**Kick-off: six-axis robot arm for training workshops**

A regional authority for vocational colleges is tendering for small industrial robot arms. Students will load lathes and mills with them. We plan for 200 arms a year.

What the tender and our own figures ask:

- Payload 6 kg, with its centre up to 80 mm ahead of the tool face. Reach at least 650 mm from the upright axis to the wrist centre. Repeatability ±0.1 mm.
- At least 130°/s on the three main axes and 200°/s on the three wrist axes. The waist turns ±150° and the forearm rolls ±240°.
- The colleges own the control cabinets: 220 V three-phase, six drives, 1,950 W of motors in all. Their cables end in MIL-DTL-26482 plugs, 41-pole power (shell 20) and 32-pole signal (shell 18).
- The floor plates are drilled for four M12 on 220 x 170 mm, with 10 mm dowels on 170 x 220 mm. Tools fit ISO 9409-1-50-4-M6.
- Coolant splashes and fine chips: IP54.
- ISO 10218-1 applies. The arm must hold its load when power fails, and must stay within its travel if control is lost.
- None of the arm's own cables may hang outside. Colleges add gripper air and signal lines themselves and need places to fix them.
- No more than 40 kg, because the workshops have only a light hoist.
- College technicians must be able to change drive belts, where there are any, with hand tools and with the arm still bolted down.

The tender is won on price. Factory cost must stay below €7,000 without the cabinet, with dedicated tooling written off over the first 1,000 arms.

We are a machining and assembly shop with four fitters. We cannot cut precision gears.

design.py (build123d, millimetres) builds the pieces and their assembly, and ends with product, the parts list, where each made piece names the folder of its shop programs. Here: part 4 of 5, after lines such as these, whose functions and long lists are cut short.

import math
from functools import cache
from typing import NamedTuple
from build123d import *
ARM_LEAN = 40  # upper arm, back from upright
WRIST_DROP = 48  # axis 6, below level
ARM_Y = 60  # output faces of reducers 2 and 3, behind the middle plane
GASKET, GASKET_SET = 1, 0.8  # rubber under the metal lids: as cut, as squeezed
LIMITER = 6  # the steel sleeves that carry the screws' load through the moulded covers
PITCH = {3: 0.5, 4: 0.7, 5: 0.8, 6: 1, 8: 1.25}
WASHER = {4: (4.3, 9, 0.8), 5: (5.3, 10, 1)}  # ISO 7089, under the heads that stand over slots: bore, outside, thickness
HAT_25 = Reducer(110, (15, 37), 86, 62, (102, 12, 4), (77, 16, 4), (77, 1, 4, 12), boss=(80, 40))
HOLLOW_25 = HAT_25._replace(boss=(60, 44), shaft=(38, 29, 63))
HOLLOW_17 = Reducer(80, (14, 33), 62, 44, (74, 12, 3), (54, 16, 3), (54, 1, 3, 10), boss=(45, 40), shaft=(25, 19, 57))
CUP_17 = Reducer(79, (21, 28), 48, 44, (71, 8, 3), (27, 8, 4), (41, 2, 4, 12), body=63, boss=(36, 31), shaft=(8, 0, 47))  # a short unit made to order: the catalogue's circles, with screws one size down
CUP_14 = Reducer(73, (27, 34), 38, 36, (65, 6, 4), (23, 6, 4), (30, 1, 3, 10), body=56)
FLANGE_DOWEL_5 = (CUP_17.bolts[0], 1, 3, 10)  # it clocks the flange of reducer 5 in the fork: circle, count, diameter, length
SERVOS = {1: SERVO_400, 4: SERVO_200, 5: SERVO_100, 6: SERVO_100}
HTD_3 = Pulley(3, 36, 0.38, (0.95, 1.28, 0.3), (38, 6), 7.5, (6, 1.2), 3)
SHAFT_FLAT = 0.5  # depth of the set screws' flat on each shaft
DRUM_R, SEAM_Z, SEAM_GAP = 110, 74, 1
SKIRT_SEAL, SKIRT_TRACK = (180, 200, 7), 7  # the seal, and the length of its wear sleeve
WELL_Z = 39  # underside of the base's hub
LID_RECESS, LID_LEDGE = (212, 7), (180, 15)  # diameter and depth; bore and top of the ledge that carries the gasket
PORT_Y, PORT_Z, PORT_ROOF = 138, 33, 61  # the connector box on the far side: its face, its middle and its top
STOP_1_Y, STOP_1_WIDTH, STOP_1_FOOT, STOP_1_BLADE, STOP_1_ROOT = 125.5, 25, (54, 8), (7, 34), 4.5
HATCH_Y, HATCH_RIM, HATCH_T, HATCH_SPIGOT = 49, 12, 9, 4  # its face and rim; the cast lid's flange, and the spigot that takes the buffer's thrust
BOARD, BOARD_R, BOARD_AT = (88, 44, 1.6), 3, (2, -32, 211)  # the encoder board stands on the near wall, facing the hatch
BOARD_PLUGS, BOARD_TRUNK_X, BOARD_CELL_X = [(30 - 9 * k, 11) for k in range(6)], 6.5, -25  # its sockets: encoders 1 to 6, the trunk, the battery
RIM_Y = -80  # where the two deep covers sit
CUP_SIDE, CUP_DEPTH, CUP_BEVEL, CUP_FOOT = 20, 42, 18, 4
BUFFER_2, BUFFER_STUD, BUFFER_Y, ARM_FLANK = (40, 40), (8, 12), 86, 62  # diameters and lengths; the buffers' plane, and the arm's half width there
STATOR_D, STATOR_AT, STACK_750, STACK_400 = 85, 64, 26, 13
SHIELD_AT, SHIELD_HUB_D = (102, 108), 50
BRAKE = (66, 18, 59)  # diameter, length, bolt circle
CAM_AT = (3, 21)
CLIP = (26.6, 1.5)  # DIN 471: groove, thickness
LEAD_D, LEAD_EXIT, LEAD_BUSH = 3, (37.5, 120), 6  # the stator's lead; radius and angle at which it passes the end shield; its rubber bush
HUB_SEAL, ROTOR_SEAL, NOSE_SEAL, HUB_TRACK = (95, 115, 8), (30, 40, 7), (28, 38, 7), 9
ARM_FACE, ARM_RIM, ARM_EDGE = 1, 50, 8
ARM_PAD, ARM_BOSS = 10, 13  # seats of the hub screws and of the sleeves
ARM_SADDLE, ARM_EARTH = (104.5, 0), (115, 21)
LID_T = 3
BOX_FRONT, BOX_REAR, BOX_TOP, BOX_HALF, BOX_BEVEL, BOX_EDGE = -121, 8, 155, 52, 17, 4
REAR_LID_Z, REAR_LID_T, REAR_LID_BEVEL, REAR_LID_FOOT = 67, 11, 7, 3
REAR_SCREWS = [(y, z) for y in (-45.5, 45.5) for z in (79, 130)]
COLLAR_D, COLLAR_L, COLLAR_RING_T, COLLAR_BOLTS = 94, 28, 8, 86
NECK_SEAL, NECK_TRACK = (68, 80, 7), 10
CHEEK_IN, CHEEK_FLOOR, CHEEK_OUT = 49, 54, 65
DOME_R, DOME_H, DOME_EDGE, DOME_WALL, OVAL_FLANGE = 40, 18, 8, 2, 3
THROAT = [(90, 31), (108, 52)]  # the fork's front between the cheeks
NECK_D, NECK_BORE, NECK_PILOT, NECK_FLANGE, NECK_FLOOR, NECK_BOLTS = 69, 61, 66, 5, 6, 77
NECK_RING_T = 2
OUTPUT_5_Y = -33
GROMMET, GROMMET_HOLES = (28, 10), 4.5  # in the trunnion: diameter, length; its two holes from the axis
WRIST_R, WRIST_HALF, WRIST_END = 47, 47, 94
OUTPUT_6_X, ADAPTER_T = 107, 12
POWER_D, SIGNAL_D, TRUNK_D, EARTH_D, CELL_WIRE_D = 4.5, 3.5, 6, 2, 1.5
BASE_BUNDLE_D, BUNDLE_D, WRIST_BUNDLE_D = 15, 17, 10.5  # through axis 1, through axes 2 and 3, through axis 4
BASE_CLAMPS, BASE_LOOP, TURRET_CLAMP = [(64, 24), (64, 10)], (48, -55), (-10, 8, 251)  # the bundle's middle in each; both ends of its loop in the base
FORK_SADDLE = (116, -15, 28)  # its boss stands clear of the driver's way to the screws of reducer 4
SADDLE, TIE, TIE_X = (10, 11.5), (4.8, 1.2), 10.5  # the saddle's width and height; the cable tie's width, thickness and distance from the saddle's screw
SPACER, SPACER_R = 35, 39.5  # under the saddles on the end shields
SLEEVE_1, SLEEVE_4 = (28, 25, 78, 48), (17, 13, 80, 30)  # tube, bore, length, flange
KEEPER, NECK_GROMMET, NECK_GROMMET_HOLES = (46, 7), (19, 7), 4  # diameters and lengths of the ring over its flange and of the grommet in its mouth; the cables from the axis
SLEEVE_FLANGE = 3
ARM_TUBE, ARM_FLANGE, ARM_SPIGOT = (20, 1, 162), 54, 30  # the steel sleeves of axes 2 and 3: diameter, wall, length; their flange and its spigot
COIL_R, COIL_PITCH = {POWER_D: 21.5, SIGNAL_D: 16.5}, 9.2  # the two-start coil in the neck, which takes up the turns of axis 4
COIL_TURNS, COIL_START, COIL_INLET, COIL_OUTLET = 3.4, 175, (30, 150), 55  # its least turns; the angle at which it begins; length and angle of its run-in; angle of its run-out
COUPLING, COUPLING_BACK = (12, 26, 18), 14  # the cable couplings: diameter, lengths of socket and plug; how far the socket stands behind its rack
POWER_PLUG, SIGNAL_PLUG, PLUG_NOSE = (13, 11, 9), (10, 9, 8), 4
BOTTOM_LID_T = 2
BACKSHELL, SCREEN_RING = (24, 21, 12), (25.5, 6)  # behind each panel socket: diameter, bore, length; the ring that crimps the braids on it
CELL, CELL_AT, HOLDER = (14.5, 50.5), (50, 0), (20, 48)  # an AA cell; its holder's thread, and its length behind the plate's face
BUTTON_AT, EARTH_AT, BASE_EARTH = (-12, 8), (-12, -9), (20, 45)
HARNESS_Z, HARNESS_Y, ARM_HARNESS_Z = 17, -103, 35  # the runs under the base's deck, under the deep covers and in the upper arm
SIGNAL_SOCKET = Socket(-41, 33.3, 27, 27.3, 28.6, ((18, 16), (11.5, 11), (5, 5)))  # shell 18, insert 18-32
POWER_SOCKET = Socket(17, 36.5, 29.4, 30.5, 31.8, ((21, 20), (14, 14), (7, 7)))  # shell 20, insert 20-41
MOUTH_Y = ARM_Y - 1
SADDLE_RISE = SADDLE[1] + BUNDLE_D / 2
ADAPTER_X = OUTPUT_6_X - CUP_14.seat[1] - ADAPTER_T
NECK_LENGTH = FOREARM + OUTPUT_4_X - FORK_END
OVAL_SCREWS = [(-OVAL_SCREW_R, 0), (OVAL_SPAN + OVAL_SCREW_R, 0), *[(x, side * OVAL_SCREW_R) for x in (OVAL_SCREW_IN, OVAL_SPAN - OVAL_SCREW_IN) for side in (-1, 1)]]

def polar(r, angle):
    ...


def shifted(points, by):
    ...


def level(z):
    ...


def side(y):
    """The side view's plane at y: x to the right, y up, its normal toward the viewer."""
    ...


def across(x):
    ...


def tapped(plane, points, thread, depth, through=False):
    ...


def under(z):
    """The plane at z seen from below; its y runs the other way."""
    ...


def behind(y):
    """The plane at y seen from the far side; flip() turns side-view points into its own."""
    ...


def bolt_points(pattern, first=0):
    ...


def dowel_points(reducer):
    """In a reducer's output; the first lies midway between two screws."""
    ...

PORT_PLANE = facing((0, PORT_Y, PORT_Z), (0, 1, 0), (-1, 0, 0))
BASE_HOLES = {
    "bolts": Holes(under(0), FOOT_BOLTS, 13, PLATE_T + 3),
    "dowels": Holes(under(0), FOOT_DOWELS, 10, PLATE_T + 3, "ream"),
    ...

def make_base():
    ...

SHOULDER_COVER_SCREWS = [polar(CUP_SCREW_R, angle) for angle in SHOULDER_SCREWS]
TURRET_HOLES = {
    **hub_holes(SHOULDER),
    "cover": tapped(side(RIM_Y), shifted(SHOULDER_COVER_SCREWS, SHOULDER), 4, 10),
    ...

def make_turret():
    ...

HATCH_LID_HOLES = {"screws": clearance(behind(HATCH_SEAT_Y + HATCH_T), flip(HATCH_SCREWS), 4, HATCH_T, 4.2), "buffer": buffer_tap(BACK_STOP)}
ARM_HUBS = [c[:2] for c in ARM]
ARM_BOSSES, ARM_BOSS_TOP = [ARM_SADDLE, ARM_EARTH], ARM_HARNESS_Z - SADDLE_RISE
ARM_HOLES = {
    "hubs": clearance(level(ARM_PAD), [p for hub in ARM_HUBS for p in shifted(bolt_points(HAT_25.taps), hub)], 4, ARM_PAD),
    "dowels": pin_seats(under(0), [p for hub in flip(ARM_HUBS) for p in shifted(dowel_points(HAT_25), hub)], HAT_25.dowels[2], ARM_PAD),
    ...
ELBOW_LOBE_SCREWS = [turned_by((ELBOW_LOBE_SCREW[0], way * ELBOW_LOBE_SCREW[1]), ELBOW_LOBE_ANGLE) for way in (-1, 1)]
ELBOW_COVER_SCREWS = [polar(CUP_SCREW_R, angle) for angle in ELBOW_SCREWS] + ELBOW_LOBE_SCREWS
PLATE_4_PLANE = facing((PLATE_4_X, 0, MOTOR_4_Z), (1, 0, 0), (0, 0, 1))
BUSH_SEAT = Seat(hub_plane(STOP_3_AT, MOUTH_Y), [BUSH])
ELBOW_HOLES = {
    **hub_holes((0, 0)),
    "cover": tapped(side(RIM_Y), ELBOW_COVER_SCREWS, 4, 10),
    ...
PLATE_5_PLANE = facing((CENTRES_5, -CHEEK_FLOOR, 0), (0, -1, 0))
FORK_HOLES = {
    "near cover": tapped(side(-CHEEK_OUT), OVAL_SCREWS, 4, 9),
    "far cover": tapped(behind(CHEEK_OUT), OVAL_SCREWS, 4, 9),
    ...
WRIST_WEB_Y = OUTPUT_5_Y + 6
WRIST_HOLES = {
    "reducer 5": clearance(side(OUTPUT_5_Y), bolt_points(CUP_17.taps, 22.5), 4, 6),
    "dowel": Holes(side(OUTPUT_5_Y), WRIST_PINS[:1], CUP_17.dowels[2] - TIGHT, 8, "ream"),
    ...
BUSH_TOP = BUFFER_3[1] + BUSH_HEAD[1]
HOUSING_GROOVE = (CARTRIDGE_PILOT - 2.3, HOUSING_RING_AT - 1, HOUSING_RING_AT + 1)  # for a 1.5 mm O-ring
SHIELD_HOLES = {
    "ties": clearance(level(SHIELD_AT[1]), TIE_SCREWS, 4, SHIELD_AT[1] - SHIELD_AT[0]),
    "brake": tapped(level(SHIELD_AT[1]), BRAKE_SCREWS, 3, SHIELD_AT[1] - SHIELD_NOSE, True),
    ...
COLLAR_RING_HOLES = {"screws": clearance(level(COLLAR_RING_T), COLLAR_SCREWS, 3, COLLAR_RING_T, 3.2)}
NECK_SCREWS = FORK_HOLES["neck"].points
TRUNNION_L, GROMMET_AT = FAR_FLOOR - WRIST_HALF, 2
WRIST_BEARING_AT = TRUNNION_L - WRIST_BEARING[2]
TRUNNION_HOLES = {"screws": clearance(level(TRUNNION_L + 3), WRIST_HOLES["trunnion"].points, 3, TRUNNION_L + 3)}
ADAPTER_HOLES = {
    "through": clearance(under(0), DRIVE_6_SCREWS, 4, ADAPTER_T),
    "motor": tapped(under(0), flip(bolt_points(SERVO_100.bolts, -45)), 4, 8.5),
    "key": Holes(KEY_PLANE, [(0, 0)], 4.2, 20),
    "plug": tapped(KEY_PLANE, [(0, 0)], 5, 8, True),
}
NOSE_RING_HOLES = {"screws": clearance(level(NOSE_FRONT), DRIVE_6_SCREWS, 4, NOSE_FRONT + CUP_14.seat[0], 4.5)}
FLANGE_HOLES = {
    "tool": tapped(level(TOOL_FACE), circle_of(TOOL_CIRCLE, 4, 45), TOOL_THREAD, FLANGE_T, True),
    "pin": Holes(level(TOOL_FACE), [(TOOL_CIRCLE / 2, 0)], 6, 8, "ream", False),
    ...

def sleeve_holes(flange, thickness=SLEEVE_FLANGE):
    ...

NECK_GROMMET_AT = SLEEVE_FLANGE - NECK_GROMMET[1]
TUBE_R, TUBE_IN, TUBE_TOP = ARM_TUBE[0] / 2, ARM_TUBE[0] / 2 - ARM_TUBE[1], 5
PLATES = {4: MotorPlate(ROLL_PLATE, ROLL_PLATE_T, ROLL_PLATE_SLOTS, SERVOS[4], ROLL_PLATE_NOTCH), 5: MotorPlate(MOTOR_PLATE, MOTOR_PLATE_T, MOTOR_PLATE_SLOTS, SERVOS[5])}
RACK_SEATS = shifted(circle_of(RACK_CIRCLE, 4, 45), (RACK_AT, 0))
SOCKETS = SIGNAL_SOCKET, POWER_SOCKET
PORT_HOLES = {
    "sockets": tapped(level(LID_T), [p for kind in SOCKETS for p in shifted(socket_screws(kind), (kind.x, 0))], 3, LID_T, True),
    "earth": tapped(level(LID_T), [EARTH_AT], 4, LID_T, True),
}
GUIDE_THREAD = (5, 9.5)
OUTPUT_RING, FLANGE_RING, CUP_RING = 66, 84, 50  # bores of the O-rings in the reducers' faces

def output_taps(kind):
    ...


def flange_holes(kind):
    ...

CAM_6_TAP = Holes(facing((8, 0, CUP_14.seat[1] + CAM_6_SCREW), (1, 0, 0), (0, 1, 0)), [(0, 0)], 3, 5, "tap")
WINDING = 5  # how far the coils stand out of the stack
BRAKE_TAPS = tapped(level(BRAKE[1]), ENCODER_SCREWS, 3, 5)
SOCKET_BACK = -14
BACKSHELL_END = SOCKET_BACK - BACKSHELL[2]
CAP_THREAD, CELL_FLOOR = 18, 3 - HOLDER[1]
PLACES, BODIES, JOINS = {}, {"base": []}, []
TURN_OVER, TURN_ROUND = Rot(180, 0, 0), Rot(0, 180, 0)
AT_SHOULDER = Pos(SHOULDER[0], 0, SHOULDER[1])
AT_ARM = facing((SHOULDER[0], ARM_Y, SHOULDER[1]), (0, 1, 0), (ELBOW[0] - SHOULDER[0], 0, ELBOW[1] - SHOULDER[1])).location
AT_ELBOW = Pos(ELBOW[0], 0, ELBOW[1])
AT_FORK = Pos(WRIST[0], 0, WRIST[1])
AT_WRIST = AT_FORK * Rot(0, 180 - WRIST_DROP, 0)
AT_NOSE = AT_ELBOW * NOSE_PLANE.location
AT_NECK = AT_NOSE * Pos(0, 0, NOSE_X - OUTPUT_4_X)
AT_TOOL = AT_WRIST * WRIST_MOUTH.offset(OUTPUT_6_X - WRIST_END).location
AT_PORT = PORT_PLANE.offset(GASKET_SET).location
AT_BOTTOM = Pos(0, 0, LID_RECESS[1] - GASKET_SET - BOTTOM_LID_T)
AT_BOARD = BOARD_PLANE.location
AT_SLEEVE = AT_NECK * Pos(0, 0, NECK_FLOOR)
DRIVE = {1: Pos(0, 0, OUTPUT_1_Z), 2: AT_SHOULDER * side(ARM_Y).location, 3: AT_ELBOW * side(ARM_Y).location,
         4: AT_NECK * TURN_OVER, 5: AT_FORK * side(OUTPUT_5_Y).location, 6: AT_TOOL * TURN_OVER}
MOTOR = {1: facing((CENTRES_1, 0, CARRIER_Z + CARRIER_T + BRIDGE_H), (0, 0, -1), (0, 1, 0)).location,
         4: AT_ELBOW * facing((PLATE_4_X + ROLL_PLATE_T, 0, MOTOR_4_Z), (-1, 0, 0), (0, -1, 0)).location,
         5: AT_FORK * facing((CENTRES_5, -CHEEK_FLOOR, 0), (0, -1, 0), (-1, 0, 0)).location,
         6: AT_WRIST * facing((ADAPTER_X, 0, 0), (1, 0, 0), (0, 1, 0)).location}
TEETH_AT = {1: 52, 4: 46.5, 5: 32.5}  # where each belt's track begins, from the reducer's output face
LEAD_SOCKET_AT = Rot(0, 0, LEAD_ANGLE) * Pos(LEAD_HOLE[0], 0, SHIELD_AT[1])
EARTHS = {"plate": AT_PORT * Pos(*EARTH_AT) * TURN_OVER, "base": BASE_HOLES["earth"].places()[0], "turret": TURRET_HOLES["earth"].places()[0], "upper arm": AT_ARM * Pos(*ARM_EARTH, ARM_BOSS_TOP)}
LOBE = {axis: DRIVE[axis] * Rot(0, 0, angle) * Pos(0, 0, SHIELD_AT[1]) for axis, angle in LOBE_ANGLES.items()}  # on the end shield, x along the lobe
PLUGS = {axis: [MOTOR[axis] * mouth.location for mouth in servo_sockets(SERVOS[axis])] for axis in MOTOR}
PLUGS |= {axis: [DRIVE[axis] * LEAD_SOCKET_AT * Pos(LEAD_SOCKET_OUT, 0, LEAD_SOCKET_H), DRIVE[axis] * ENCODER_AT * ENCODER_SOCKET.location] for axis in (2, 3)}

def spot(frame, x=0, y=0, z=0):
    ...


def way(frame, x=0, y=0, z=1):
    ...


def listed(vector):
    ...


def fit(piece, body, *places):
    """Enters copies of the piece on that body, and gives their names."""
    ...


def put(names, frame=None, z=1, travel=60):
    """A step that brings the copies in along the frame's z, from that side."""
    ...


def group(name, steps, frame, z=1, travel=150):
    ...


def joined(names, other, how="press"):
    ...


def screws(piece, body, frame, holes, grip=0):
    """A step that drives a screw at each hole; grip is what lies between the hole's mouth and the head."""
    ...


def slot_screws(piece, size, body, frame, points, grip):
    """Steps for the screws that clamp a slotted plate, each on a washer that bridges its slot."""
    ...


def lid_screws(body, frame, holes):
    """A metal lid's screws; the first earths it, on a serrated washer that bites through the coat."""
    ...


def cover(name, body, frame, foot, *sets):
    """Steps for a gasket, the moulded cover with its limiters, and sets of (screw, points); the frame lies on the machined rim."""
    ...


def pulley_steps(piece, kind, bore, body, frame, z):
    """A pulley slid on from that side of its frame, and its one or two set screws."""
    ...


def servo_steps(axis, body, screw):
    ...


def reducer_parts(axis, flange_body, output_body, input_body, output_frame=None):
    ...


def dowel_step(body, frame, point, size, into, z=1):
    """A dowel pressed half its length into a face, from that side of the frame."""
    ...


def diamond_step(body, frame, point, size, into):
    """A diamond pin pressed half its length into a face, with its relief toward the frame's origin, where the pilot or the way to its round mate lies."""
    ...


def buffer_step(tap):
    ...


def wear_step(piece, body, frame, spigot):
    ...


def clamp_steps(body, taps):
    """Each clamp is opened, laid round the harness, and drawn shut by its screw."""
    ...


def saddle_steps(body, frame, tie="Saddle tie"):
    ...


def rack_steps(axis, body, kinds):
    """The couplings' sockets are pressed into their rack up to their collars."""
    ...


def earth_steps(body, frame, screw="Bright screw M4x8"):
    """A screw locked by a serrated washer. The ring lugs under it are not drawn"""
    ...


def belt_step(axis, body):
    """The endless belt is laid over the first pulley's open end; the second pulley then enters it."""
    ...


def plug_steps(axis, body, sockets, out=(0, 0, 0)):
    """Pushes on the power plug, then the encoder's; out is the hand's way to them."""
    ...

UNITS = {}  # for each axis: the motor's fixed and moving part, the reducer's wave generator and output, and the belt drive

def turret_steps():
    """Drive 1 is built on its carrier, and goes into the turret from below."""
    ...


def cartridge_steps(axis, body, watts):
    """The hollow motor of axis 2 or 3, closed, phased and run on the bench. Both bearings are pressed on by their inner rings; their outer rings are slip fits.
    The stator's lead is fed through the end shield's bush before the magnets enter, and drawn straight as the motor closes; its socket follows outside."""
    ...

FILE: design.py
def hub_steps(axis, body, casting, watts, couplings):
    """Reducer 2 or 3 from the far side, its motor from the near side. The wave generator lies open to the far side, and is turned there to meet the shaft's key."""
    drive, output = DRIVE[axis], AT_ARM * Pos(*ARM_HUBS[axis - 2]) * TURN_OVER
    reducer = reducer_parts(axis, body, "upper arm", f"rotor {axis}", output)
    steps = group(f"reducer {axis}", [put(reducer), put(fit("Flange O-ring", body, drive * Pos(0, 0, HAT_25.seat[1] - 0.575)), drive),
                                      put(fit("Output O-ring", "upper arm", drive * Pos(0, 0, 0.575)), drive, -1)], drive, -1)
    steps += [screws("Screw M4x30", body, drive, flange_holes(HAT_25)), *group(f"motor {axis}", cartridge_steps(axis, body, watts), drive, 1, 170),
              screws("Screw M4x70", body, drive, SHIELD_HOLES["ties"]), {"put": fit("Circlip", f"rotor {axis}", drive * Pos(0, 0, CAM_AT[0] - CLIP[1])), "in_place": "opened"},
              put(joined(fit("Hub seal", body, drive * Pos(0, 0, ARM_Y - MOUTH_Y)), casting), drive, -1)]
    UNITS[axis] += reducer[2], reducer[1]
    post = LOBE[axis] * Pos(SPACER_R, 0) * Rot(0, 0, 180)
    return [*steps, put(fit("Spacer", body, post), post), *rack_steps(axis, body, couplings), *saddle_steps(body, post * Pos(0, 0, SPACER))]


def arm_steps():
    seals = fit("Nose seal", "upper arm", *[AT_ARM * Pos(*hub, NOSE_SEAL[2] + 2) * TURN_OVER for hub in ARM_HUBS])
    return [put(fit("Upper arm", "upper arm", AT_ARM)), put(joined(seals, "Upper arm-1"), AT_ARM, -1),
            *[diamond_step("upper arm", AT_ARM * Pos(*hub) * TURN_OVER, *dowel_points(HAT_25), HAT_25.dowels[2:], "Upper arm-1") for hub in ARM_HUBS],
            *[wear_step("Hub wear sleeve", "upper arm", AT_ARM * Pos(*hub, ARM_FACE) * TURN_OVER, "Upper arm-1") for hub in ARM_HUBS],
            *saddle_steps("upper arm", AT_ARM * Pos(*ARM_SADDLE, ARM_BOSS_TOP)), *earth_steps("upper arm", EARTHS["upper arm"])]


def arm_hub_steps(hub):
    at = AT_ARM * Pos(*hub, ARM_BOSS)
    flange = fit("Sleeve flange", "upper arm", at)
    tube = joined(fit("Arm sleeve", "upper arm", at * Pos(0, 0, TUBE_TOP)), flange[0], "glue")
    return [screws("Screw M4x20", "upper arm", AT_ARM * Pos(*hub), tapped(level(ARM_PAD), bolt_points(HAT_25.taps), 4, 0)),
            *group(tube[0].lower(), [put(flange), put(tube, at, -1, 20)], at, 1, 200), screws("Screw M3x8", "upper arm", at, sleeve_holes(ARM_FLANGE))]


def belt_motor_steps(axis, body, frame, plate, wheel, motor_screw, plate_screw, path):
    """A motor with its plate and pulley, slid along its slots to tension the belt; path is its way out."""
    motor, motor_steps = servo_steps(axis, body, motor_screw)
    reach = abs((spot(DRIVE[axis], z=TEETH_AT[axis] + HTD_3.face / 2) - spot(MOTOR[axis])).dot(way(MOTOR[axis]))) + HTD_3.face / 2
    bench = [put(fit(plate, body, frame)), *motor_steps, *pulley_steps(wheel, HTD_3, SERVOS[axis].shaft[0], f"rotor {axis}", MOTOR[axis] * Pos(0, 0, reach) * TURN_ROUND, -1)]
    return motor, [{"group": f"motor {axis}", "steps": bench}, {"put": [f"@motor {axis}"], "path": path},
                   *slot_screws(plate_screw, 4, body, frame, PLATES[axis].slots, PLATES[axis].thickness)]


def elbow_steps():
    drive = DRIVE[4]
    steps = [put(fit("Elbow housing", "elbow", AT_ELBOW)), *hub_steps(3, "elbow", "Elbow housing-1", 400, ("Power", "Encoder") * 2)]
    reducer = reducer_parts(4, "elbow", "forearm", "input 4")
    steps += group("reducer 4", [put(reducer), *pulley_steps("Roll pulley", HTD_3, HOLLOW_17.shaft[0], "input 4", drive * Pos(0, 0, TEETH_AT[4] + HTD_3.face) * TURN_ROUND, -1)], drive, -1)
    motor, motor_steps = belt_motor_steps(4, "elbow", AT_ELBOW * PLATE_4_PLANE.location, "Roll motor plate", "Roll motor pulley", "Screw M5x16", "Screw M4x20", [[92, 0, 0], [0, 0, 6.5], [50, 0, 0]])
    stop = AT_ELBOW * BUSH_SEAT.plane.location
    collar_ring, eye = AT_NOSE * Pos(0, 0, COLLAR_L), AT_ELBOW * ELBOW_HOLES["eye"].places(-0.5)[0]
    steps += [screws("Screw M3x25", "elbow", drive, flange_holes(HOLLOW_17)), belt_step(4, "elbow"), *motor_steps, *plug_steps(4, "elbow", motor[1:3], (80, 0, 0)),
              put(fit("Collar", "elbow", AT_NOSE), AT_NOSE), put(joined(fit("Neck seal", "elbow", AT_NOSE * Pos(0, 0, COLLAR_L - 1.5) * TURN_OVER), "Collar-1"), AT_NOSE),
              put(fit("Collar ring", "elbow", collar_ring), AT_NOSE), screws("Screw M3x40", "elbow", collar_ring, COLLAR_RING_HOLES["screws"]),
              *group("stop bush", [put(fit("Stop bush", "elbow", stop)), put(joined(fit("Arm buffer", "elbow", stop), "Stop bush-1"), stop, -1)], stop, 1, 40),
              screws("Screw M8x65", "elbow", stop, tapped(level(BUSH_TOP), [(0, 0)], 8, 0)), put(fit("Set screw M8x8", "elbow", eye), eye, travel=20)]
    UNITS[4] = motor[0], motor[3], reducer[2], reducer[1], "Roll motor pulley-1", "Roll pulley-1"
    return steps


def forearm_steps():
    """Neck and fork are joined on the bench; the driver then reaches reducer 4 through the fork's throat. The coil goes in there too, and is tied while the fork is empty."""
    washer, mouth = AT_NECK * Pos(0, 0, NECK_LENGTH - NECK_FLANGE) * TURN_OVER, AT_SLEEVE * Pos(0, 0, NECK_GROMMET_AT) * Rot(0, 0, COIL_START)
    neck = [put(fit("Neck", "forearm", AT_NECK)), diamond_step("forearm", DRIVE[4], *dowel_points(HOLLOW_17), HOLLOW_17.dowels[2:], "Neck-1")]
    bench = [put(fit("Fork", "forearm", AT_FORK)), put(joined(fit("Dowel 4x12", "forearm", AT_FORK * FORK_HOLES["dowel"].places(-7)[0]), "Fork-1"), AT_NECK, -1),
             *group("neck", neck, AT_NECK, -1, 60), put(fit("Neck washer", "forearm", washer), washer),
             screws("Screw M4x16", "forearm", washer, tapped(level(NECK_RING_T), NECK_SCREWS, 4, 0)), wear_step("Neck wear sleeve", "forearm", AT_NECK * Pos(0, 0, NECK_TRACK / 2) * TURN_OVER, "Neck-1")]
    return [*group("forearm", bench, AT_NECK), screws("Screw M3x12", "forearm", AT_SLEEVE, tapped(level(0), bolt_points(HOLLOW_17.taps), 3, 0)),
            put(fit("Neck sleeve", "elbow", AT_SLEEVE), AT_NECK, 1, 320), put(fit("Sleeve keeper", "forearm", AT_SLEEVE), AT_NECK, 1, 320), screws("Screw M3x12", "forearm", AT_SLEEVE, sleeve_holes(*KEEPER)),
            put(joined(fit("Neck grommet", "elbow", mouth), "Neck sleeve-1"), AT_NECK, 1, 320), *saddle_steps("forearm", AT_FORK * FORK_HOLES["saddle"].places()[0], "Motor tie")]


def wrist_steps():
    """The plugs of motor 5 are pushed straight on through the throat, and its cap follows them."""
    motor_5, motor_steps = belt_motor_steps(5, "forearm", AT_FORK * PLATE_5_PLANE.location, "Motor plate", "Wrist pulley", "Screw M4x10", "Screw M4x12", [[0, -140, 0]])
    output_5 = AT_WRIST * side(OUTPUT_5_Y).location * Rot(0, 0, 22.5)
    reducer_5 = reducer_parts(5, "forearm", "wrist", "input 5", output_5)
    pins = [step("wrist", output_5, point, CUP_17.dowels[2:], "Wrist housing-1") for step, point in zip((dowel_step, diamond_step), dowel_points(CUP_17))]
    flange_dowel = dowel_step("forearm", DRIVE[5] * Pos(0, 0, CUP_17.seat[0] + 0.5), *bolt_points(FLANGE_DOWEL_5), FLANGE_DOWEL_5[2:], reducer_5[0], -1)
    steps = [*motor_steps, *plug_steps(5, "forearm", motor_5[1:3]), put(joined(fit("Throat cap", "forearm", AT_FORK * across(THROAT[0][0]).location), "Fork-1"), AT_NECK, 1, 150),
             *group("wrist housing", [put(fit("Wrist housing", "wrist", AT_WRIST)), *pins], AT_NECK, 1, 120),
             *group("reducer 5", [put(reducer_5), flange_dowel], DRIVE[5], 1, 60), screws("Screw M3x12", "forearm", DRIVE[5], tapped(level(CUP_17.seat[1]), flange_holes(CUP_17).points, 3, 0)),
             screws("Screw M4x12", "wrist", AT_WRIST, tapped(behind(WRIST_WEB_Y), WRIST_HOLES["reducer 5"].points, 4, 0)),
             belt_step(5, "forearm"), *pulley_steps("Wrist pulley", HTD_3, CUP_17.shaft[0], "input 5", DRIVE[5] * Pos(0, 0, TEETH_AT[5]), 1)]
    UNITS[5] = motor_5[0], motor_5[3], reducer_5[2], reducer_5[1], "Wrist pulley-1", "Wrist pulley-2"
    # drive 6 goes in from the front as one unit
    adapter = AT_TOOL * Pos(0, 0, ADAPTER_X - OUTPUT_6_X)
    bench = [put(fit("Adapter", "wrist", adapter))]
    motor_6, motor_steps = servo_steps(6, "wrist", "Screw M4x12")
    reducer_6 = reducer_parts(6, "wrist", "flange", "rotor 6")
    cam_screw, grease_plug = DRIVE[6] * CAM_6_TAP.places(-SHAFT_FLAT)[0], adapter * ADAPTER_HOLES["plug"].places(-0.5)[0]
    bench += [*motor_steps, *group("reducer 6", [put(reducer_6), put(fit("Wrist O-ring", "wrist", DRIVE[6] * Pos(0, 0, CUP_14.seat[1] - 0.575)), DRIVE[6])], AT_TOOL),
              put(fit("Set screw M3x4", "rotor 6", cam_screw), cam_screw, travel=35), put(fit("Grease plug", "wrist", grease_plug), grease_plug, travel=15)]
    UNITS[6] = motor_6[0], motor_6[3], reducer_6[2], reducer_6[1]
    flange = [put(fit("Tool flange", "flange", AT_TOOL)), diamond_step("flange", DRIVE[6], *dowel_points(CUP_14), CUP_14.dowels[2:], "Tool flange-1")]
    trunnion = AT_WRIST * behind(WRIST_HALF).location
    bearing = trunnion * Pos(0, 0, WRIST_BEARING_AT)
    rings = joined(fit("Wrist bearing inner ring", "wrist", bearing), "Trunnion-1") + fit("Wrist bearing outer ring", "forearm", bearing)
    snap_ring = {"put": fit("Wrist snap ring", "wrist", bearing * Pos(0, 0, -CLIP[1])), "in_place": "opened"}
    return [*steps, *group("drive 6", bench, AT_TOOL), put(fit("Nose ring", "wrist", AT_TOOL), AT_TOOL), screws("Screw M4x50", "wrist", AT_TOOL, NOSE_RING_HOLES["screws"]),
            *group("tool flange", flange, AT_TOOL, 1, 60), screws("Screw M4x16", "flange", AT_TOOL, FLANGE_HOLES["reducer"]), *plug_steps(6, "wrist", motor_6[1:3]),
            *group("trunnion", [put(fit("Trunnion", "wrist", trunnion)), put(rings, trunnion, -1), snap_ring], trunnion), screws("Screw M3x20", "wrist", trunnion, TRUNNION_HOLES["screws"]),
            put(joined(fit("Wrist grommet", "wrist", trunnion * Pos(0, 0, GROMMET_AT)), "Trunnion-1"), trunnion, travel=20), screws("Button screw M5x8", "wrist", AT_WRIST, WRIST_HOLES["plug"])]


def base_closing_steps():
    """The connector plate with its harness, the clamps, and the bottom lid, which carries nothing; the cell goes in last, from outside."""
    outside, earth, cell = AT_PORT * Pos(0, 0, LID_T), AT_PORT * Pos(*EARTH_AT), AT_PORT * Pos(*CELL_AT, LID_T)
    plate = [put(fit("Connector plate", "base", AT_PORT)),
             put(fit("Signal socket", "base", outside * Pos(SIGNAL_SOCKET.x, 0)) + fit("Power socket", "base", outside * Pos(POWER_SOCKET.x, 0)), outside),
             screws("Screw M3x6", "base", AT_PORT, PORT_HOLES["sockets"], 3),
             *[put(joined(fit("Screen ring", "base", outside * Pos(kind.x, 0, BACKSHELL_END + 2)), f"{name} socket-1", "crimp"), outside, -1, 20) for name, kind in zip(("Signal", "Power"), SOCKETS)],
             put(fit("Brake release button", "base", outside * Pos(*BUTTON_AT)), outside),
             put(fit("Button nut", "base", AT_PORT * Pos(*BUTTON_AT) * TURN_OVER), outside, -1),
             *earth_steps("base", EARTHS["plate"], "Bright screw M4x12"), put(fit("Earth nut", "base", earth * Pos(0, 0, LID_T)), earth),
             put(fit("Cell holder", "base", cell), cell, 1, 70), put(fit("Holder nut", "base", AT_PORT * Pos(*CELL_AT) * TURN_OVER * Rot(0, 0, 30)), cell, -1)]
    return [put(fit("Port gasket", "base", PORT_PLANE.location), AT_PORT), *group("connector plate", plate, AT_PORT), screws("Button screw M4x10", "base", Pos(), BASE_HOLES["port"], GASKET_SET + LID_T),
            *clamp_steps("base", BASE_HOLES["clamps"]), put(fit("Bottom gasket", "base", Pos(0, 0, LID_RECESS[1] - GASKET)), AT_BOTTOM, -1), put(fit("Bottom lid", "base", AT_BOTTOM), AT_BOTTOM, -1),
            screws("Button screw M4x10", "base", Pos(), BASE_HOLES["lid"], GASKET_SET + BOTTOM_LID_T),
            put(fit("Backup battery", "base", cell * Pos(0, 0, CELL_FLOOR)), cell, 1, 70), put(fit("Holder cap", "base", cell), cell, 1, 20)]


def hatch_steps():
    """Board, earth screw and harness clamp are fitted and plugged through the hatch."""
    return [put(fit("Encoder board", "turret", AT_BOARD), AT_BOARD, travel=150), screws("Screw M3x6", "turret", Pos(), TURRET_HOLES["board"], BOARD[2]),
            *earth_steps("turret", EARTHS["turret"]), *clamp_steps("turret", TURRET_HOLES["clamp"]),
            put(fit("Hatch gasket", "turret", side(HATCH_Y + GASKET).location), AT_BOARD, travel=70), put(fit("Hatch lid", "turret", Pos()), AT_BOARD, travel=70),
            screws("Screw M4x12", "turret", Pos(), HATCH_LID_HOLES["screws"]), buffer_step(HATCH_LID_HOLES["buffer"])]

def cover_steps():
    cup = side(RIM_Y).location
    rim = AT_ARM * Pos(0, 0, ARM_RIM)
    covers = [*cover("Shoulder cover", "turret", AT_SHOULDER * cup, CUP_FOOT, ("Bright screw M4x12", SHOULDER_COVER_SCREWS)),
              put(fit("Arm gasket", "upper arm", rim), rim), put(fit("Arm lid", "upper arm", rim * Pos(0, 0, GASKET_SET)), rim), *lid_screws("upper arm", AT_ARM, ARM_HOLES["lid"]),
              *cover("Elbow cover", "elbow", AT_ELBOW * cup, CUP_FOOT, ("Screw M4x12", ELBOW_COVER_SCREWS[:3]), ("Bright screw M4x12", ELBOW_LOBE_SCREWS)),
              *cover("Rear lid", "elbow", AT_ELBOW * across(BOX_REAR).location, REAR_LID_FOOT, ("Screw M4x10", REAR_SCREWS))]
    for cheek in (side(-CHEEK_OUT), behind(CHEEK_OUT)):
        covers += cover("Oval cover", "forearm", AT_FORK * cheek.location, OVAL_FLANGE, ("Button screw M4x10", OVAL_SCREWS))
    return covers


def assembly_order():
    sleeve, stop = under(WELL_Z).location, Pos(0, 0, PORT_ROOF) * side(STOP_1_Y + STOP_1_WIDTH / 2).location
    order = [put(fit("Base", "base", Pos())), wear_step("Skirt wear sleeve", "base", Pos(0, 0, SEAM_Z), "Base-1"),
             diamond_step("base", DRIVE[1], *dowel_points(HOLLOW_25), HOLLOW_25.dowels[2:], "Base-1"),
             put(fit("Waist stop", "base", stop), Pos()), screws("Screw M6x20", "base", Pos(), BASE_HOLES["stop"], STOP_1_FOOT[1]),
             put(joined(fit("Base buffer", "base", stop), "Waist stop-1", "glue"), Pos()),
             *group("turret", turret_steps(), Pos()), screws("Screw M4x16", "base", Pos(), BASE_HOLES["reducer"]),
             put(fit("Base sleeve", "base", sleeve), sleeve, 1, 130), screws("Screw M3x8", "base", sleeve, sleeve_holes(SLEEVE_1[3])), *earth_steps("base", EARTHS["base"]), *base_closing_steps()]
    return [*order, *hub_steps(2, "turret", "Turret-1", 750, ("Power",) * 4), *hatch_steps(), *group("upper arm", arm_steps(), AT_ARM), *arm_hub_steps(ARM_HUBS[0]),
            *group("elbow", elbow_steps(), AT_ARM, -1), *arm_hub_steps(ARM_HUBS[1]), *forearm_steps(), *wrist_steps(), *cover_steps()]


# ================================================================ harness
# It is made up in three lengths, which part at the couplings under the deep covers and at the board. Their ends pass the hollow shafts one by one, and belts 1 and 4
# are lifted over them, so no contact is drawn to change a belt or a link. The cables are threaded as the links go on; the order lists plugs, clamps and ties alone
# A motor cable has four 0.5 mm2 and two 0.14 mm2 thin-wall ETFE cores (600 V, 150 C), an encoder cable three pairs; each has a braid and a polyurethane jacket, for torsion.
# The braids run on through the couplings' shells, and end on the motors, the board's screen pins and the panel sockets. Each length is clamped with its joint at mid range.
BEND = 3.3  # bend radius in cable diameters
JACKET = {POWER_D: "orange", LEAD_D: "orange", SIGNAL_D: "green", TRUNK_D: "green", EARTH_D: "yellow"}
PLUG_SIZE = {POWER_D: POWER_PLUG, SIGNAL_D: SIGNAL_PLUG}
WAIST_ANGLES = {1: 240, 2: 60, 3: 120, 4: 0, 5: 300, 6: 180, "red": 330, "black": 90, "yellow": 30}  # round the trunk through axis 1: the motor cables, the battery's wires, the earth
# A cable is named by its axis and its diameter. Its angle in the upper arm's bundle, and its place in the lobes of axes 2 and 3, in the rack or beside it
ARM_ANGLES = {(3, POWER_D): 67.5, (4, POWER_D): 247.5, (5, POWER_D): 22.5, (6, POWER_D): 112.5, (3, SIGNAL_D): 292.5, (4, SIGNAL_D): 337.5, (5, SIGNAL_D): 202.5, (6, SIGNAL_D): 157.5}
IN_LOBE = {2: {**dict(zip([(axis, POWER_D) for axis in (3, 4, 5, 6)], RACK_SEATS)), (2, POWER_D): (57, 22), (2, SIGNAL_D): (57, -22), (2, EARTH_D): (62, 19),
               (3, SIGNAL_D): (57, 17), (4, SIGNAL_D): (57, 12), (5, SIGNAL_D): (57, -12), (6, SIGNAL_D): (57, -17)},
           3: {**dict(zip([(5, POWER_D), (6, SIGNAL_D), (6, POWER_D), (5, SIGNAL_D)], RACK_SEATS)), (4, POWER_D): (57, -19), (4, SIGNAL_D): (57, -13)}}


def on(body, *points):
    return [(body, Vector(point)) for point in points]


def laid(d, stations):
    """Points and headings along straight runs between stations (body, point), with a bend at each; a third entry is the diameter of a stiffer neighbour."""
    points = [station[1] for station in stations]
    ways = [(b - a).normalized() for a, b in zip(points, points[1:])]
    through = [(stations[0][0], points[0], ways[0])]
    for (body, corner, *beside), arrive, leave in zip(stations[1:], ways, ways[1:]):
        reach = max(BEND * max([d, *beside]) * math.tan(math.radians(arrive.get_angle(leave) / 2)), 2)
        through += [(body, corner - arrive * reach, arrive), (body, corner + leave * reach, leave)]
    return [*through, (stations[-1][0], points[-1], ways[-1])]


def cable(d, stations, onward=(), colour=None):
    through = [[body, [round(v, 2) for v in point], listed(heading)] for body, point, heading in [*laid(d, stations), *onward]]
    return {"d": d, "finish": f"{colour or JACKET[d]} rubber", "through": through}


def strand(trunk, out):
    """One cable of a bundle: it begins that far beside the trunk's first station, and keeps its place round each bend."""
    points = [point for _, point in trunk]
    ways = [(b - a).normalized() for a, b in zip(points, points[1:])]
    stations = []
    for (body, point), arrive, leave in zip(trunk, [ways[0], *ways], [*ways, ways[-1]]):
        mitre = (arrive + leave).normalized()
        stations.append((body, point + out - arrive * (out.dot(mitre) / arrive.dot(mitre)), POWER_D))
        out -= mitre * (2 * out.dot(mitre))
    return stations


def waist_strand(r, angle=0):
    """From the power socket through the base's clamps, round its loop, up axis 1 and through the turret's clamp: 0.43 m between the clamps take the waist's twist."""
    (x, _), (first, last), (_, y, z) = BASE_CLAMPS[0], BASE_LOOP, TURRET_CLAMP
    trunk = on("base", *[spot(AT_PORT, POWER_SOCKET.x, 0, LID_T + SOCKET_BACK - back) for back in (0, 34)], (x, first, HARNESS_Z), (x, last, HARNESS_Z), (0, last, HARNESS_Z), (0, 0, HARNESS_Z))
    return strand(trunk + on("turret", (0, 0, 135), (20, y, z), (-38, y, z), (-38, 0, 205)), way(AT_PORT, *polar(r, angle), 0))


def arm_strand(r, angle=0):
    """From the shoulder's saddle through axis 2, up the upper arm, and through axis 3 to the elbow's saddle."""
    ends = [in_lobe(axis, (SPACER_R - 2, 0), HARNESS_Y) for axis in LOBE]
    trunk = on("turret", ends[0], spot(AT_SHOULDER, y=HARNESS_Y)) + on("upper arm", *[spot(AT_ARM, *hub, ARM_HARNESS_Z) for hub in ARM_HUBS]) + on("elbow", spot(AT_ELBOW, y=HARNESS_Y), ends[1])
    return strand(trunk, way(LOBE[2], 0, *polar(r, angle)))


def in_lobe(axis, place, y):
    point = spot(LOBE[axis], *place)
    return Vector(point.X, y, point.Z)


def to_plug(axis, d, y=0):
    """The last two stations before a plug; at axes 2 and 3 the first lies at y, under the cover."""
    size = PLUG_SIZE[d]
    at = PLUGS[axis][d == SIGNAL_D]
    if axis in (2, 3):
        end = spot(at, z=size[2]) if d == POWER_D else spot(at, size[0] / 2, 0, size[2] / 2)
        return Vector(end.X, y, end.Z), end
    if axis == 6:
        return spot(at, z=size[2] + 7), spot(at, z=size[2])
    toward = Vector({1: (-1, 0, 0), 4: (0, 0, -1), 5: (0, 0, 1)}[axis])
    return [spot(at, z=size[2] / 2) + toward * (size[1] / 2 + length) for length in (11 + 3 * d, 0)]


def neck_coil(d, start, end):
    """From the grommet, which stands with the elbow, about four turns round axis 4 to the tie in the fork. At 270 degrees of roll it has opened to R 29.5, or closed to four diameters."""
    x, y, z = (AT_SLEEVE.inverse() * Pos(end)).position
    (run_in, wind_in), r = COIL_INLET, COIL_R[d]
    turned_in, least = start + wind_in, 360 * COIL_TURNS
    sweep = least + (math.degrees(math.atan2(y, x)) - COIL_OUTLET - turned_in - least) % 360
    first = SLEEVE_FLANGE + run_in + COIL_PITCH * wind_in / 360
    run_out = z - first - COIL_PITCH * (sweep + COIL_OUTLET) / 360
    ease = lambda t: math.sin(math.pi * t / 2) ** 2

    def inlet(t):
        return NECK_GROMMET_HOLES + (r - NECK_GROMMET_HOLES) * ease(t), start + wind_in * t ** 2, SLEEVE_FLANGE + run_in * (4 * t - t ** 4) / 3 + COIL_PITCH * wind_in * t ** 2 / 360

    def turns(t):
        return r, turned_in + sweep * t, first + COIL_PITCH * sweep * t / 360

    def outlet(t):
        wound = sweep + COIL_OUTLET * t * (2 - t)
        return r + (math.hypot(x, y) - r) * ease(t), turned_in + wound, first + COIL_PITCH * wound / 360 + run_out * t ** 2

    through = []
    for form, count in ((inlet, 5), (turns, round(sweep / 60)), (outlet, 4)):
        for k in range(1, count + 1):
            here, next_to = (spot(AT_SLEEVE, *polar(radius, angle), along) for radius, angle, along in (form(k / count), form(k / count - 1e-4)))
            through.append((here, (here - next_to).normalized()))
    return [("elbow" if 2 * k < len(through) else "forearm", *each) for k, each in enumerate(through[:-1])]


def wrist_cable(axis, d, head):
    """From its coupling in the elbow through the sleeve, the coil and the tie over motor 5. The S under the far oval cover is the slack for axis 5."""
    start, beside = COIL_START + 180 * (axis == 6) - 90 * (d == SIGNAL_D), 1 if d == POWER_D else -1
    sleeve = [spot(AT_SLEEVE, *polar(NECK_GROMMET_HOLES, start), z) for z in (-SLEEVE_4[2] - 28, SLEEVE_FLANGE)]
    x, y, z = Vector(FORK_SADDLE) + Vector(TIE_X, SADDLE[1] + (WRIST_BUNDLE_D + (d if axis == 6 else -d)) / 2, 2 * beside)
    tail = on("forearm", spot(AT_FORK, x + 5, y, z))
    if axis == 5:
        tail += on("forearm", spot(AT_FORK, x - 11, y, z), *to_plug(axis, d))
    else:
        cover_y = CHEEK_OUT + 8 + 2.5 * beside
        tail += on("forearm", *[spot(AT_FORK, *p) for p in ((x - 18, y, z), (x - 18, cover_y, z - 7), (74, cover_y, -26), (38, cover_y, 26))])
        tail += on("wrist", *[spot(AT_WRIST, beside * GROMMET_HOLES, at_y) for at_y in (cover_y, WRIST_HALF - 2)], *to_plug(axis, d))
    return cable(d, head + on("elbow", *sleeve), neck_coil(d, start, tail[0][1]) + laid(d, tail))


def axis_cables(axis, d):
    """The lengths of one motor cable, from the power socket, or of one encoder cable, from the board."""
    socket_y = spot(LOBE[2], z=-COUPLING_BACK).Y
    plug_y, bend_y = socket_y - sum(COUPLING[1:]), socket_y + 17
    shoulder, elbow = (lambda y, hub=hub: in_lobe(hub, IN_LOBE[hub][axis, d], y) for hub in LOBE)
    if d == POWER_D:
        run = waist_strand((TRUNK_D + POWER_D) / 2, WAIST_ANGLES[axis])
    else:
        run = on("turret", *[spot(AT_BOARD, *BOARD_PLUGS[axis - 1], BOARD[2] + z) for z in (4, 19)])
    if axis == 1:
        return [cable(d, run[:-1] + on("turret", (-34, 24, 212) if d == POWER_D else (30, -12, 241), *to_plug(axis, d)))]
    if d == SIGNAL_D:
        run += on("turret", (-42, run[-1][1].Y, 226 - 4 * axis))
    if axis == 2:
        return [cable(d, run[:9] + on("turret", shoulder(bend_y), shoulder(RIM_Y - 13), *to_plug(axis, d, RIM_Y - 13)))]
    run += on("turret", shoulder(bend_y))
    cables, arm = [], arm_strand(6, ARM_ANGLES[axis, d])
    if d == POWER_D:
        cables, run = [cable(d, run + on("turret", shoulder(socket_y)))], on("turret", shoulder(plug_y))
    run += on("turret", shoulder(arm[0][1].Y)) + arm
    cover_y = arm[-1][1].Y
    if axis == 3:
        return [*cables, cable(d, run[:-1] + on("elbow", *to_plug(axis, d, cover_y)))]
    if axis == 4:
        return [*cables, cable(d, run + on("elbow", elbow(cover_y), elbow(socket_y), *to_plug(axis, d)))]
    return [*cables, cable(d, run + on("elbow", elbow(cover_y), elbow(plug_y))), wrist_cable(axis, d, on("elbow", elbow(socket_y), elbow(bend_y)))]


def cartridge_leads(axis, body, stack):
    """The stator's lead leaves through the end shield, and its spare length lies round the brake; the brake's lead."""
    r, angle = LEAD_EXIT
    lead, high = DRIVE[axis] * LEAD_SOCKET_AT, SHIELD_AT[1] + BRAKE[1] + 6
    stations = [(r, angle, STATOR_AT + stack + WINDING), (r, angle, high), (r + 3, angle - 40, high), (r + 3, angle - 75, high - 12)]
    return [cable(LEAD_D, on(body, *[spot(DRIVE[axis], *polar(*at), z) for *at, z in stations], spot(lead, 2, 16, 5), spot(lead, 2, 5.5, 5))),
            cable(2, on(body, *[spot(lead, x, y, 7) for x, y in ((8, -5.5), (8, -20), (-9.5, -20))]), colour="black")]


def harness():
    cables = [each for axis in AXES for d in PLUG_SIZE for each in axis_cables(axis, d)] + cartridge_leads(2, "turret", STACK_750) + cartridge_leads(3, "elbow", STACK_400)
    between = (BASE_BUNDLE_D - EARTH_D) / 2  # the thin wires lie between the motor cables
    port = lambda *points: on("base", *[spot(AT_PORT, *p) for p in points])
    board = lambda x, out: on("turret", *[spot(AT_BOARD, x, -BOARD[1] / 2 - y, BOARD[2] + 3) for y in (out, 0)])
    pins = LID_T + SOCKET_BACK
    cables.append(cable(TRUNK_D, port((SIGNAL_SOCKET.x, 0, pins), (SIGNAL_SOCKET.x, 0, pins - 30)) + waist_strand(0)[2:-1] + board(BOARD_TRUNK_X, 22)))
    for colour, aside in (("red", 1), ("black", -1)):
        x, tag = CELL_AT[0] - 3 * aside, LID_T - HOLDER[1] - 5
        cables.append(cable(CELL_WIRE_D, port((x, CELL_AT[1], tag), (x, CELL_AT[1], tag - 14 + 2 * aside)) + waist_strand(between, WAIST_ANGLES[colour])[2:-1] + board(BOARD_CELL_X - aside, 10), colour=colour))
    for colour, angle, (x, y), end, back in (("black", 170, (BUTTON_AT[0] + 2, BUTTON_AT[1]), LID_T - 19, -31), ("black", 150, (BUTTON_AT[0] - 2, BUTTON_AT[1]), LID_T - 19, -34), ("yellow", 210, EARTH_AT, -4.8, -31)):
        [pin] = shifted([polar(BACKSHELL[1] / 2 - 1.5, angle)], (POWER_SOCKET.x, 0))
        cables.append(cable(EARTH_D, port((*pin, pins), (*pin, back), (x, y, back), (x, y, end)), colour=colour))
    plate, base, turret, arm = (lambda z, x=0, at=at: spot(at, x, 0, z) for at in EARTHS.values())
    lobe = [in_lobe(2, IN_LOBE[2][2, EARTH_D], y) for y in (turret(13).Y, HARNESS_Y)]
    return [*cables, cable(EARTH_D, on("base", plate(4.8, 2), plate(12, 2), (plate(0).X, 76, base(19).Z), base(19, 2), base(4.8, 2))),
            cable(EARTH_D, on("base", base(4.8, -2), base(20, -2)) + waist_strand(between, WAIST_ANGLES["yellow"])[2:] + on("turret", turret(16, -2), turret(4.8, -2))),
            cable(EARTH_D, on("turret", turret(4.8, 2), turret(13, 2), *lobe) + arm_strand(0)[:3] + on("upper arm", spot(AT_ARM, ARM_SADDLE[0] - 25, 0, ARM_HARNESS_Z), arm(SADDLE_RISE), arm(4.8)))]


# ================================================================ the product
WHITE = "#ebe7de paint"


def made(material, finish, *names):
    return {name: {"folder": name.lower().replace(" ", "_"), "material": material, "finish": finish} for name in names}


def bought(what, material, finish, grams, *taps, **more):
    threads = [{"male": False, "d": holes.d, "pitch": PITCH[holes.d], "from": listed(at.position), "to": listed(spot(at, z=-holes.depth))} for holes in taps for at in holes.places()]
    return {"bought": what, "material": material, "finish": finish, "grams": grams, **({"threads": threads} if threads else {}), **more}


def thread(male, d, pitch, start, end):
    return {"male": male, "d": d, "pitch": pitch, "from": [0, 0, start], "to": [0, 0, end]}


def reducer_pieces(axis, what, kind, grams):
    flange, output = ("circular spline", "flexspline") if kind.body else ("flexspline", "circular spline")
    parts = ((flange, "steel", ()), (output, "blackened steel", (output_taps(kind),)), ("wave generator", "steel", (CAM_6_TAP,) if axis == 6 else ()))
    return {f"Reducer {axis} {part}": bought(what, "alloy steel 42CrMo4", finish, mass, *taps) for (part, finish, taps), mass in zip(parts, grams)}


def servo_pieces(watts, what, grams):
    parts = (("frame", "aluminium A380", "black paint"), ("brake", "mild steel S235", "dark grey paint"), ("encoder", "PBT-GF30", "red plastic"), ("rotor", "steel C45", "steel"))
    return {f"Servo {watts} W {part}": bought(what, material, finish, mass) for (part, material, finish), mass in zip(parts, grams)}


def unit(what, parts):
    return {name: bought(what, *rest) for name, *rest in parts}


def seal(size, grams):
    return bought("radial lip seal {} x {} x {} NBR".format(*size), "rubber NBR", "black rubber", grams)


def piece_list():
    holder = "sealed panel battery holder for one AA cell, M20 x 1, with screw cap"
    standard = {"Screw": ("ISO4762", "blackened steel"), "Bright screw": ("ISO4762", "zinc steel"), "Button screw": ("ISO7380", "blackened steel"), "Set screw": ("ISO4026", "blackened steel")}
    return {
        # The foundry delivers the castings heat treated to T6, which no step lists
        **made("aluminium A356", WHITE, "Base", "Turret", "Upper arm", "Elbow housing", "Fork", "Wrist housing", "Hatch lid"),
        **made("ABS", WHITE, "Shoulder cover", "Elbow cover", "Oval cover", "Rear lid"),
        **made("aluminium 5052-H32", WHITE, "Arm lid"),
        **made("steel DC01", "zinc steel", "Bottom lid", "Connector plate"),
        **made("steel DC01", "blackened steel", "Neck washer"),
        **made("aluminium 6061-T6", WHITE, "Collar", "Collar ring", "Neck", "Nose ring"),
        **made("aluminium 6061-T6", "aluminium", "Carrier", "Motor bridge", "Roll motor plate", "Motor plate", "Motor housing", "End shield", "Trunnion", "Adapter", "Sleeve flange",
               "Sleeve keeper", "Base pulley", "Base motor pulley", "Roll pulley", "Roll motor pulley", "Wrist pulley"),
        **made("steel C45", "blackened steel", "Tool flange", "Stop bush"),
        **made("steel C45", "steel", "Rotor shaft"),
        **made("mild steel S235", "blackened steel", "Waist stop"),
        **made("stainless steel 304", "steel", "Arm sleeve"),
        **made("acetal (POM)", "white plastic", "Base sleeve", "Sleeve guide", "Neck sleeve"),
        **made("PA12", "grey plastic", "Tie saddle", "Coupling rack"),
        **made("PBT-GF30 V0", "black plastic", "Winding liner"),
        **made("FR4", "green plastic", "Encoder board"),
        **made("foam", "grey rubber", *[f"{name} gasket" for name in ("Shoulder", "Elbow", "Oval", "Rear")]),
        **made("rubber NBR", "grey rubber", *[f"{name} gasket" for name in ("Arm", "Hatch", "Bottom", "Port")]),
        **reducer_pieces(1, "strain wave reducer size 25, 100:1, sealed hollow shaft unit with crossed roller bearing", HOLLOW_25, (900, 800, 400)),
        **reducer_pieces(2, "strain wave reducer size 25, 120:1, hat type with crossed roller bearing and centring spigot", HAT_25, (585, 590, 160)),
        **reducer_pieces(3, "strain wave reducer size 25, 100:1, hat type with crossed roller bearing and centring spigot", HAT_25, (585, 590, 160)),
        **reducer_pieces(4, "strain wave reducer size 17, 80:1, sealed hollow shaft unit with crossed roller bearing", HOLLOW_17, (440, 390, 170)),
        **reducer_pieces(5, "strain wave reducer size 17, 80:1, sealed short cup unit with input shaft and crossed roller bearing", CUP_17, (380, 215, 85)),
        **reducer_pieces(6, "strain wave reducer size 14, 50:1, cup unit with crossed roller bearing", CUP_14, (340, 130, 50)),
        **servo_pieces(400, "AC servo motor 220 V 400 W 1.27 Nm 3000 rpm, 60 mm flange, 24 V brake, 23-bit absolute encoder", (900, 430, 110, 360)),
        **servo_pieces(200, "AC servo motor 220 V 200 W 0.64 Nm 3000 rpm, 60 mm flange, 24 V brake, 23-bit absolute encoder", (560, 400, 100, 240)),
        **servo_pieces(100, "AC servo motor 220 V 100 W 0.32 Nm 3000 rpm, 40 mm flange, shaft oil seal, 24 V brake, 23-bit absolute encoder", (330, 170, 60, 110)),
        **unit("frameless servo motor 85 x 26, 220 V 750 W 2.39 Nm 3000 rpm", (("Stator 750 W", "electrical steel M270-35A", "copper", 720), ("Rotor 750 W", "steel C45", "nickel", 240))),
        **unit("frameless servo motor 85 x 13, 220 V 400 W 1.27 Nm 3000 rpm", (("Stator 400 W", "electrical steel M270-35A", "copper", 430), ("Rotor 400 W", "steel C45", "nickel", 125))),
        **unit("spring-applied holding brake 24 V 9 W 2.4 Nm, 28 mm bore", (("Hollow brake coil", "mild steel S235", "dark grey paint", 290, BRAKE_TAPS), ("Hollow brake disc", "steel C45", "steel", 50))),
        **unit("hollow shaft absolute encoder 23-bit multi-turn 5 V, 28 mm bore", (("Hollow encoder head", "PBT-GF30", "red plastic", 35), ("Hollow encoder ring", "stainless steel 304", "steel", 20))),
        **unit("ball bearing 6806-2RS, 30 x 42 x 7", (("Rotor bearing inner ring", "bearing steel 100Cr6", "steel", 9), ("Rotor bearing outer ring", "bearing steel 100Cr6", "steel", 17))),
        **unit("ball bearing 6810-2RS, 50 x 65 x 7", (("Wrist bearing inner ring", "bearing steel 100Cr6", "steel", 18), ("Wrist bearing outer ring", "bearing steel 100Cr6", "steel", 34))),
        "Belt 1": bought("timing belt HTD 275-5M-9", "rubber CR", "black rubber", 10),
        "Belt 4": bought("timing belt HTD 192-3M-6", "rubber CR", "black rubber", 3),
        "Belt 5": bought("timing belt HTD 351-3M-6", "rubber CR", "black rubber", 5),
        # Skirt seal and throat cap are pressed flush by a flat tool that stops on the machined face, the hub seals to their shoulders; the collar ring's spigot sets the neck seal
        "Skirt seal": seal(SKIRT_SEAL, 60), "Hub seal": seal(HUB_SEAL, 34), "Rotor seal": seal(ROTOR_SEAL, 6), "Nose seal": seal(NOSE_SEAL, 6), "Neck seal": seal(NECK_SEAL, 14),
        **{f"{name} wear sleeve": bought(f"thin-wall shaft wear sleeve {size[0]} x {length}, hardened to 50 HRC, plunge ground to Ra 0.4", "stainless steel 420", "steel", grams)
           for name, size, length, grams in (("Skirt", SKIRT_SEAL, SKIRT_TRACK, 10), ("Hub", HUB_SEAL, HUB_TRACK, 7), ("Neck", NECK_SEAL, NECK_TRACK, 6))},
        "Throat cap": bought("rubber-coated sealing end cap 62 x 7", "rubber NBR", "grey rubber", 22),
        **{name: {"bought": f"ORING {bore:g}x1.5"} for name, bore in (("Flange O-ring", FLANGE_RING), ("Output O-ring", OUTPUT_RING), ("Wrist O-ring", CUP_RING), ("Housing O-ring", HOUSING_GROOVE[0] - 0.2))},
        "Base buffer": bought("polyurethane U-section buffer 14 x 22 for a 7 mm edge, 25 long, 95 Shore A", "TPU", "black rubber", 5),
        "Shoulder buffer": bought("polyurethane stop buffer 40 x 40 on a steel foot with M8 stud, 92 Shore A, 11 kN and 66 J at 12 mm", "TPU", "black rubber", 85,
                                  threads=[thread(True, BUFFER_STUD[0], PITCH[8], 0, -BUFFER_STUD[1])]),
        "Arm buffer": bought("polyurethane stop sleeve 44 x 25, 22 mm bore, 95 Shore A", "TPU", "black rubber", 34),
        "Neck grommet": bought("split cable grommet 19 x 7 with strain relief, for two cables each of 4.5 and 3.5 mm", "rubber NBR", "black rubber", 2),
        "Lead bush": bought("rubber cable bush for a 3 mm lead in a 6 mm hole", "silicone", "black rubber", 0.3),
        "Harness clamp": bought("rubber-lined cable clamp DIN 3016-1, 15 x 12", "steel DC01", "zinc steel", 9),
        "Wrist grommet": bought("split cable grommet 28 x 10 with strain relief, for cables of 4.5 and 3.5 mm", "rubber NBR", "black rubber", 7),
        **{name: bought("cable tie 4.8 mm wide, cut to length", "PA6", "black plastic", 1) for name in ("Saddle tie", "Motor tie")},
        **{f"Limiter {LIMITER}x{length}": bought(f"split compression limiter for M4, {LIMITER} x {length}", "spring steel", "blackened steel", 0.5) for length in (4, 5)},
        "Shoulder screw": bought("shoulder screw ISO 7379 6 x 10, M5", "alloy steel 42CrMo4", "blackened steel", 6, threads=[thread(True, GUIDE_THREAD[0], PITCH[5], 0, -GUIDE_THREAD[1])]),
        "Spacer": bought("hexagon spacer M4 x 35, male and female", "brass C360", "nickel", 12, threads=[thread(True, 4, 0.7, 0, -8), thread(False, 4, 0.7, SPACER, SPACER - 10)]),
        "Grease plug": {"bought": "ISO4026 M5x6"}, "Dowel 4x12": {"bought": "ISO2338 4x12"}, "Dowel 3x10": {"bought": "ISO2338 3x10"},
        **{f"Diamond pin {d}x{length}": bought(f"diamond locating pin {d} x {length} with collar, hardened, m6 shank, f6 head", "tool steel O1", "steel", grams) for d, length, grams in ((3, 10, 0.5), (4, 12, 1))},
        "Shaft key": bought("low parallel key 4 x 3 x 12", "steel C45", "steel", 1),
        "Circlip": bought("circlip DIN 471 28 x 1.5", "spring steel", "blackened steel", 3, flexible=True),
        "Shaft snap ring": bought("plain snap ring for shafts 30 x 1.5", "spring steel", "blackened steel", 2, flexible=True),
        "Bore snap ring": bought("plain snap ring for bores 42 x 1.5", "spring steel", "blackened steel", 3, flexible=True),
        "Wrist snap ring": bought("plain snap ring for shafts 50 x 1.5", "spring steel", "blackened steel", 4, flexible=True),
        "Wave washer": bought("bearing preload wave spring washer 36 x 41.5, free height 2.5", "spring steel", "blackened steel", 1, flexible=True),
        "Power plug": bought("keyed 6-pole motor and brake plug 250 V 9 A, with screen shell and braid crimp", "PBT-GF30 V0", "nickel", 5),
        "Encoder plug": bought("keyed 7-pole encoder plug, six cores and screen", "PBT-GF30 V0", "black plastic", 3),
        "Lead socket": bought("keyed 6-pole motor and brake socket 250 V 9 A, with screen shell that earths on its push-in mount", "PBT-GF30 V0", "nickel", 6),
        **{f"{kind} coupling {half}": bought(f"keyed push-pull cable coupling {half}, 12 mm, {rating}, with screen shell and braid crimp", "brass C360", "nickel", grams)
           for kind, rating in (("Power", "6-pole 250 V 7 A"), ("Encoder", "7-pole")) for half, grams in (("socket", 11), ("plug", 9))},
        "Power socket": bought("sealed bayonet panel connector MIL-DTL-26482 20-41, 41-pole 600 V 7.5 A, with screen backshell and conductive flange gasket", "aluminium A380", "nickel", 60),
        "Signal socket": bought("sealed bayonet panel connector MIL-DTL-26482 18-32, 32-pole, with screen backshell and conductive flange gasket", "aluminium A380", "nickel", 45),
        "Screen ring": bought("screen crimp ring for a 24 mm backshell, 6 wide", "copper", "nickel", 3),
        "Brake release button": bought("sealed push button switch 24 V 1 A, normally open, M8 x 1", "stainless steel 304", "steel", 5, threads=[thread(True, 8, 1, 0, -10)]),
        "Button nut": {"bought": "ISO4035 M8x1"},
        "Backup battery": bought("lithium thionyl chloride cell ER14505, AA size, 3.6 V 2.4 Ah, primary, bobbin type", "stainless steel 304", "blue plastic", 18),
        "Cell holder": bought(holder, "PA6-GF30", "black plastic", 12, threads=[thread(True, HOLDER[0], 1, 0, -10), thread(True, CAP_THREAD, 1, 3, 9)]),
        "Holder cap": bought(holder, "PA6-GF30", "black plastic", 3, threads=[thread(False, CAP_THREAD, 1, 3, 9)]),
        "Holder nut": bought("thin lock nut M20 x 1, 24 across flats", "brass C360", "nickel", 5, threads=[thread(False, HOLDER[0], 1, 0, 3)]),
        "Earth nut": {"bought": "ISO4032 M4"},
        **{f"Washer M{size}": {"bought": f"ISO7089 M{size}"} for size in WASHER},
        "Earth washer": bought("serrated lock washer DIN 6798 A 4.3", "spring steel", "zinc steel", 0.2),
        **{name: {"bought": f"{standard[kind][0]} {size}", "finish": standard[kind][1]} for name in PLACES for kind, _, size in [name.rpartition(" ")] if kind in standard},
    }


# name, parent, child, axis, range from the pose as drawn, turns of the input for one of the joint, rated and peak Nm, degrees a second.
# Rated: motor torque x ratio x 0.7, or the reducer's limit where that is lower; at axis 4 the 0.25 Nm drag of the hollow shaft's seals comes off first.
# Peak: the reducer's limit, to which the drive's current is set. The waist turns 170 degrees each way from where it faces away from the connectors.
# Leaning back ends before the elbow would meet the turret's hood
AXES = {
    1: ("waist", "base", "turret", (0, 0, 1), (90 - 170, 90 + 170), -101, 90, 204, 178),
    2: ("shoulder", "turret", "upper arm", (0, -1, 0), (ARM_LEAN - 68, ARM_LEAN + 135), 121, 140, 217, 149),
    3: ("elbow", "upper arm", "elbow", (0, -1, 0), (-184 - ARM_LEAN, 70 - ARM_LEAN), -101, 90, 204, 178),
    4: ("roll", "elbow", "forearm", (-1, 0, 0), (-270, 270), 81, 18, 56, 222),
    5: ("pitch", "forearm", "wrist", (0, -1, 0), (-130 - WRIST_DROP, 130 - WRIST_DROP), -80, 18, 56, 225),
    6: ("spin", "wrist", "flange", listed(way(AT_TOOL)), (-400, 400), -50, 9, 23, 360),
}


CLEARED = {"shoulder": {"elbow": -100}, "elbow": {"shoulder": 45, "pitch": -90}}


def mechanism():
    joints, couples, drives = [], [], []
    for axis, (name, parent, child, direction, span, ratio, rated, peak, speed) in AXES.items():
        stator, rotor, generator, output, *pulleys = UNITS[axis]
        carrier = child if axis in (1, 3) else parent  # motors 1 and 3 ride on the link that they move
        hinge = lambda joint, on, moves, frame: {"name": joint, "type": "hinge", "on": on, "moves": moves, "at": listed(spot(frame)), "axis": list(direction)}
        fast = f"input {axis}" if pulleys else f"rotor {axis}"
        joints += [{**hinge(name, parent, child, DRIVE[axis]), "range": list(span), **({"after": CLEARED[name]} if name in CLEARED else {})}, hinge(fast, carrier, fast, DRIVE[axis])]
        couples.append({"follows": fast, "drive": name, "ratio": ratio, "between": [generator, output], "unit": True})
        if pulleys:
            joints.append(hinge(f"rotor {axis}", carrier, f"rotor {axis}", MOTOR[axis]))
            couples.append({"follows": f"rotor {axis}", "drive": fast, "between": pulleys, "belt": f"Belt {axis}-1"})
        drives.append({"joint": name, "by": [stator, rotor], "rated": rated, "peak": peak, "speed": speed, "brake": True})
    return {"joints": joints, "couples": couples, "drives": drives}


if __name__ == "__main__":
    order = assembly_order()
    assembly = Compound(children=[
        *[at * make_base() for at in PLACES["Base"]],  # Base
        *[at * make_turret() for at in PLACES["Turret"]],  # Turret
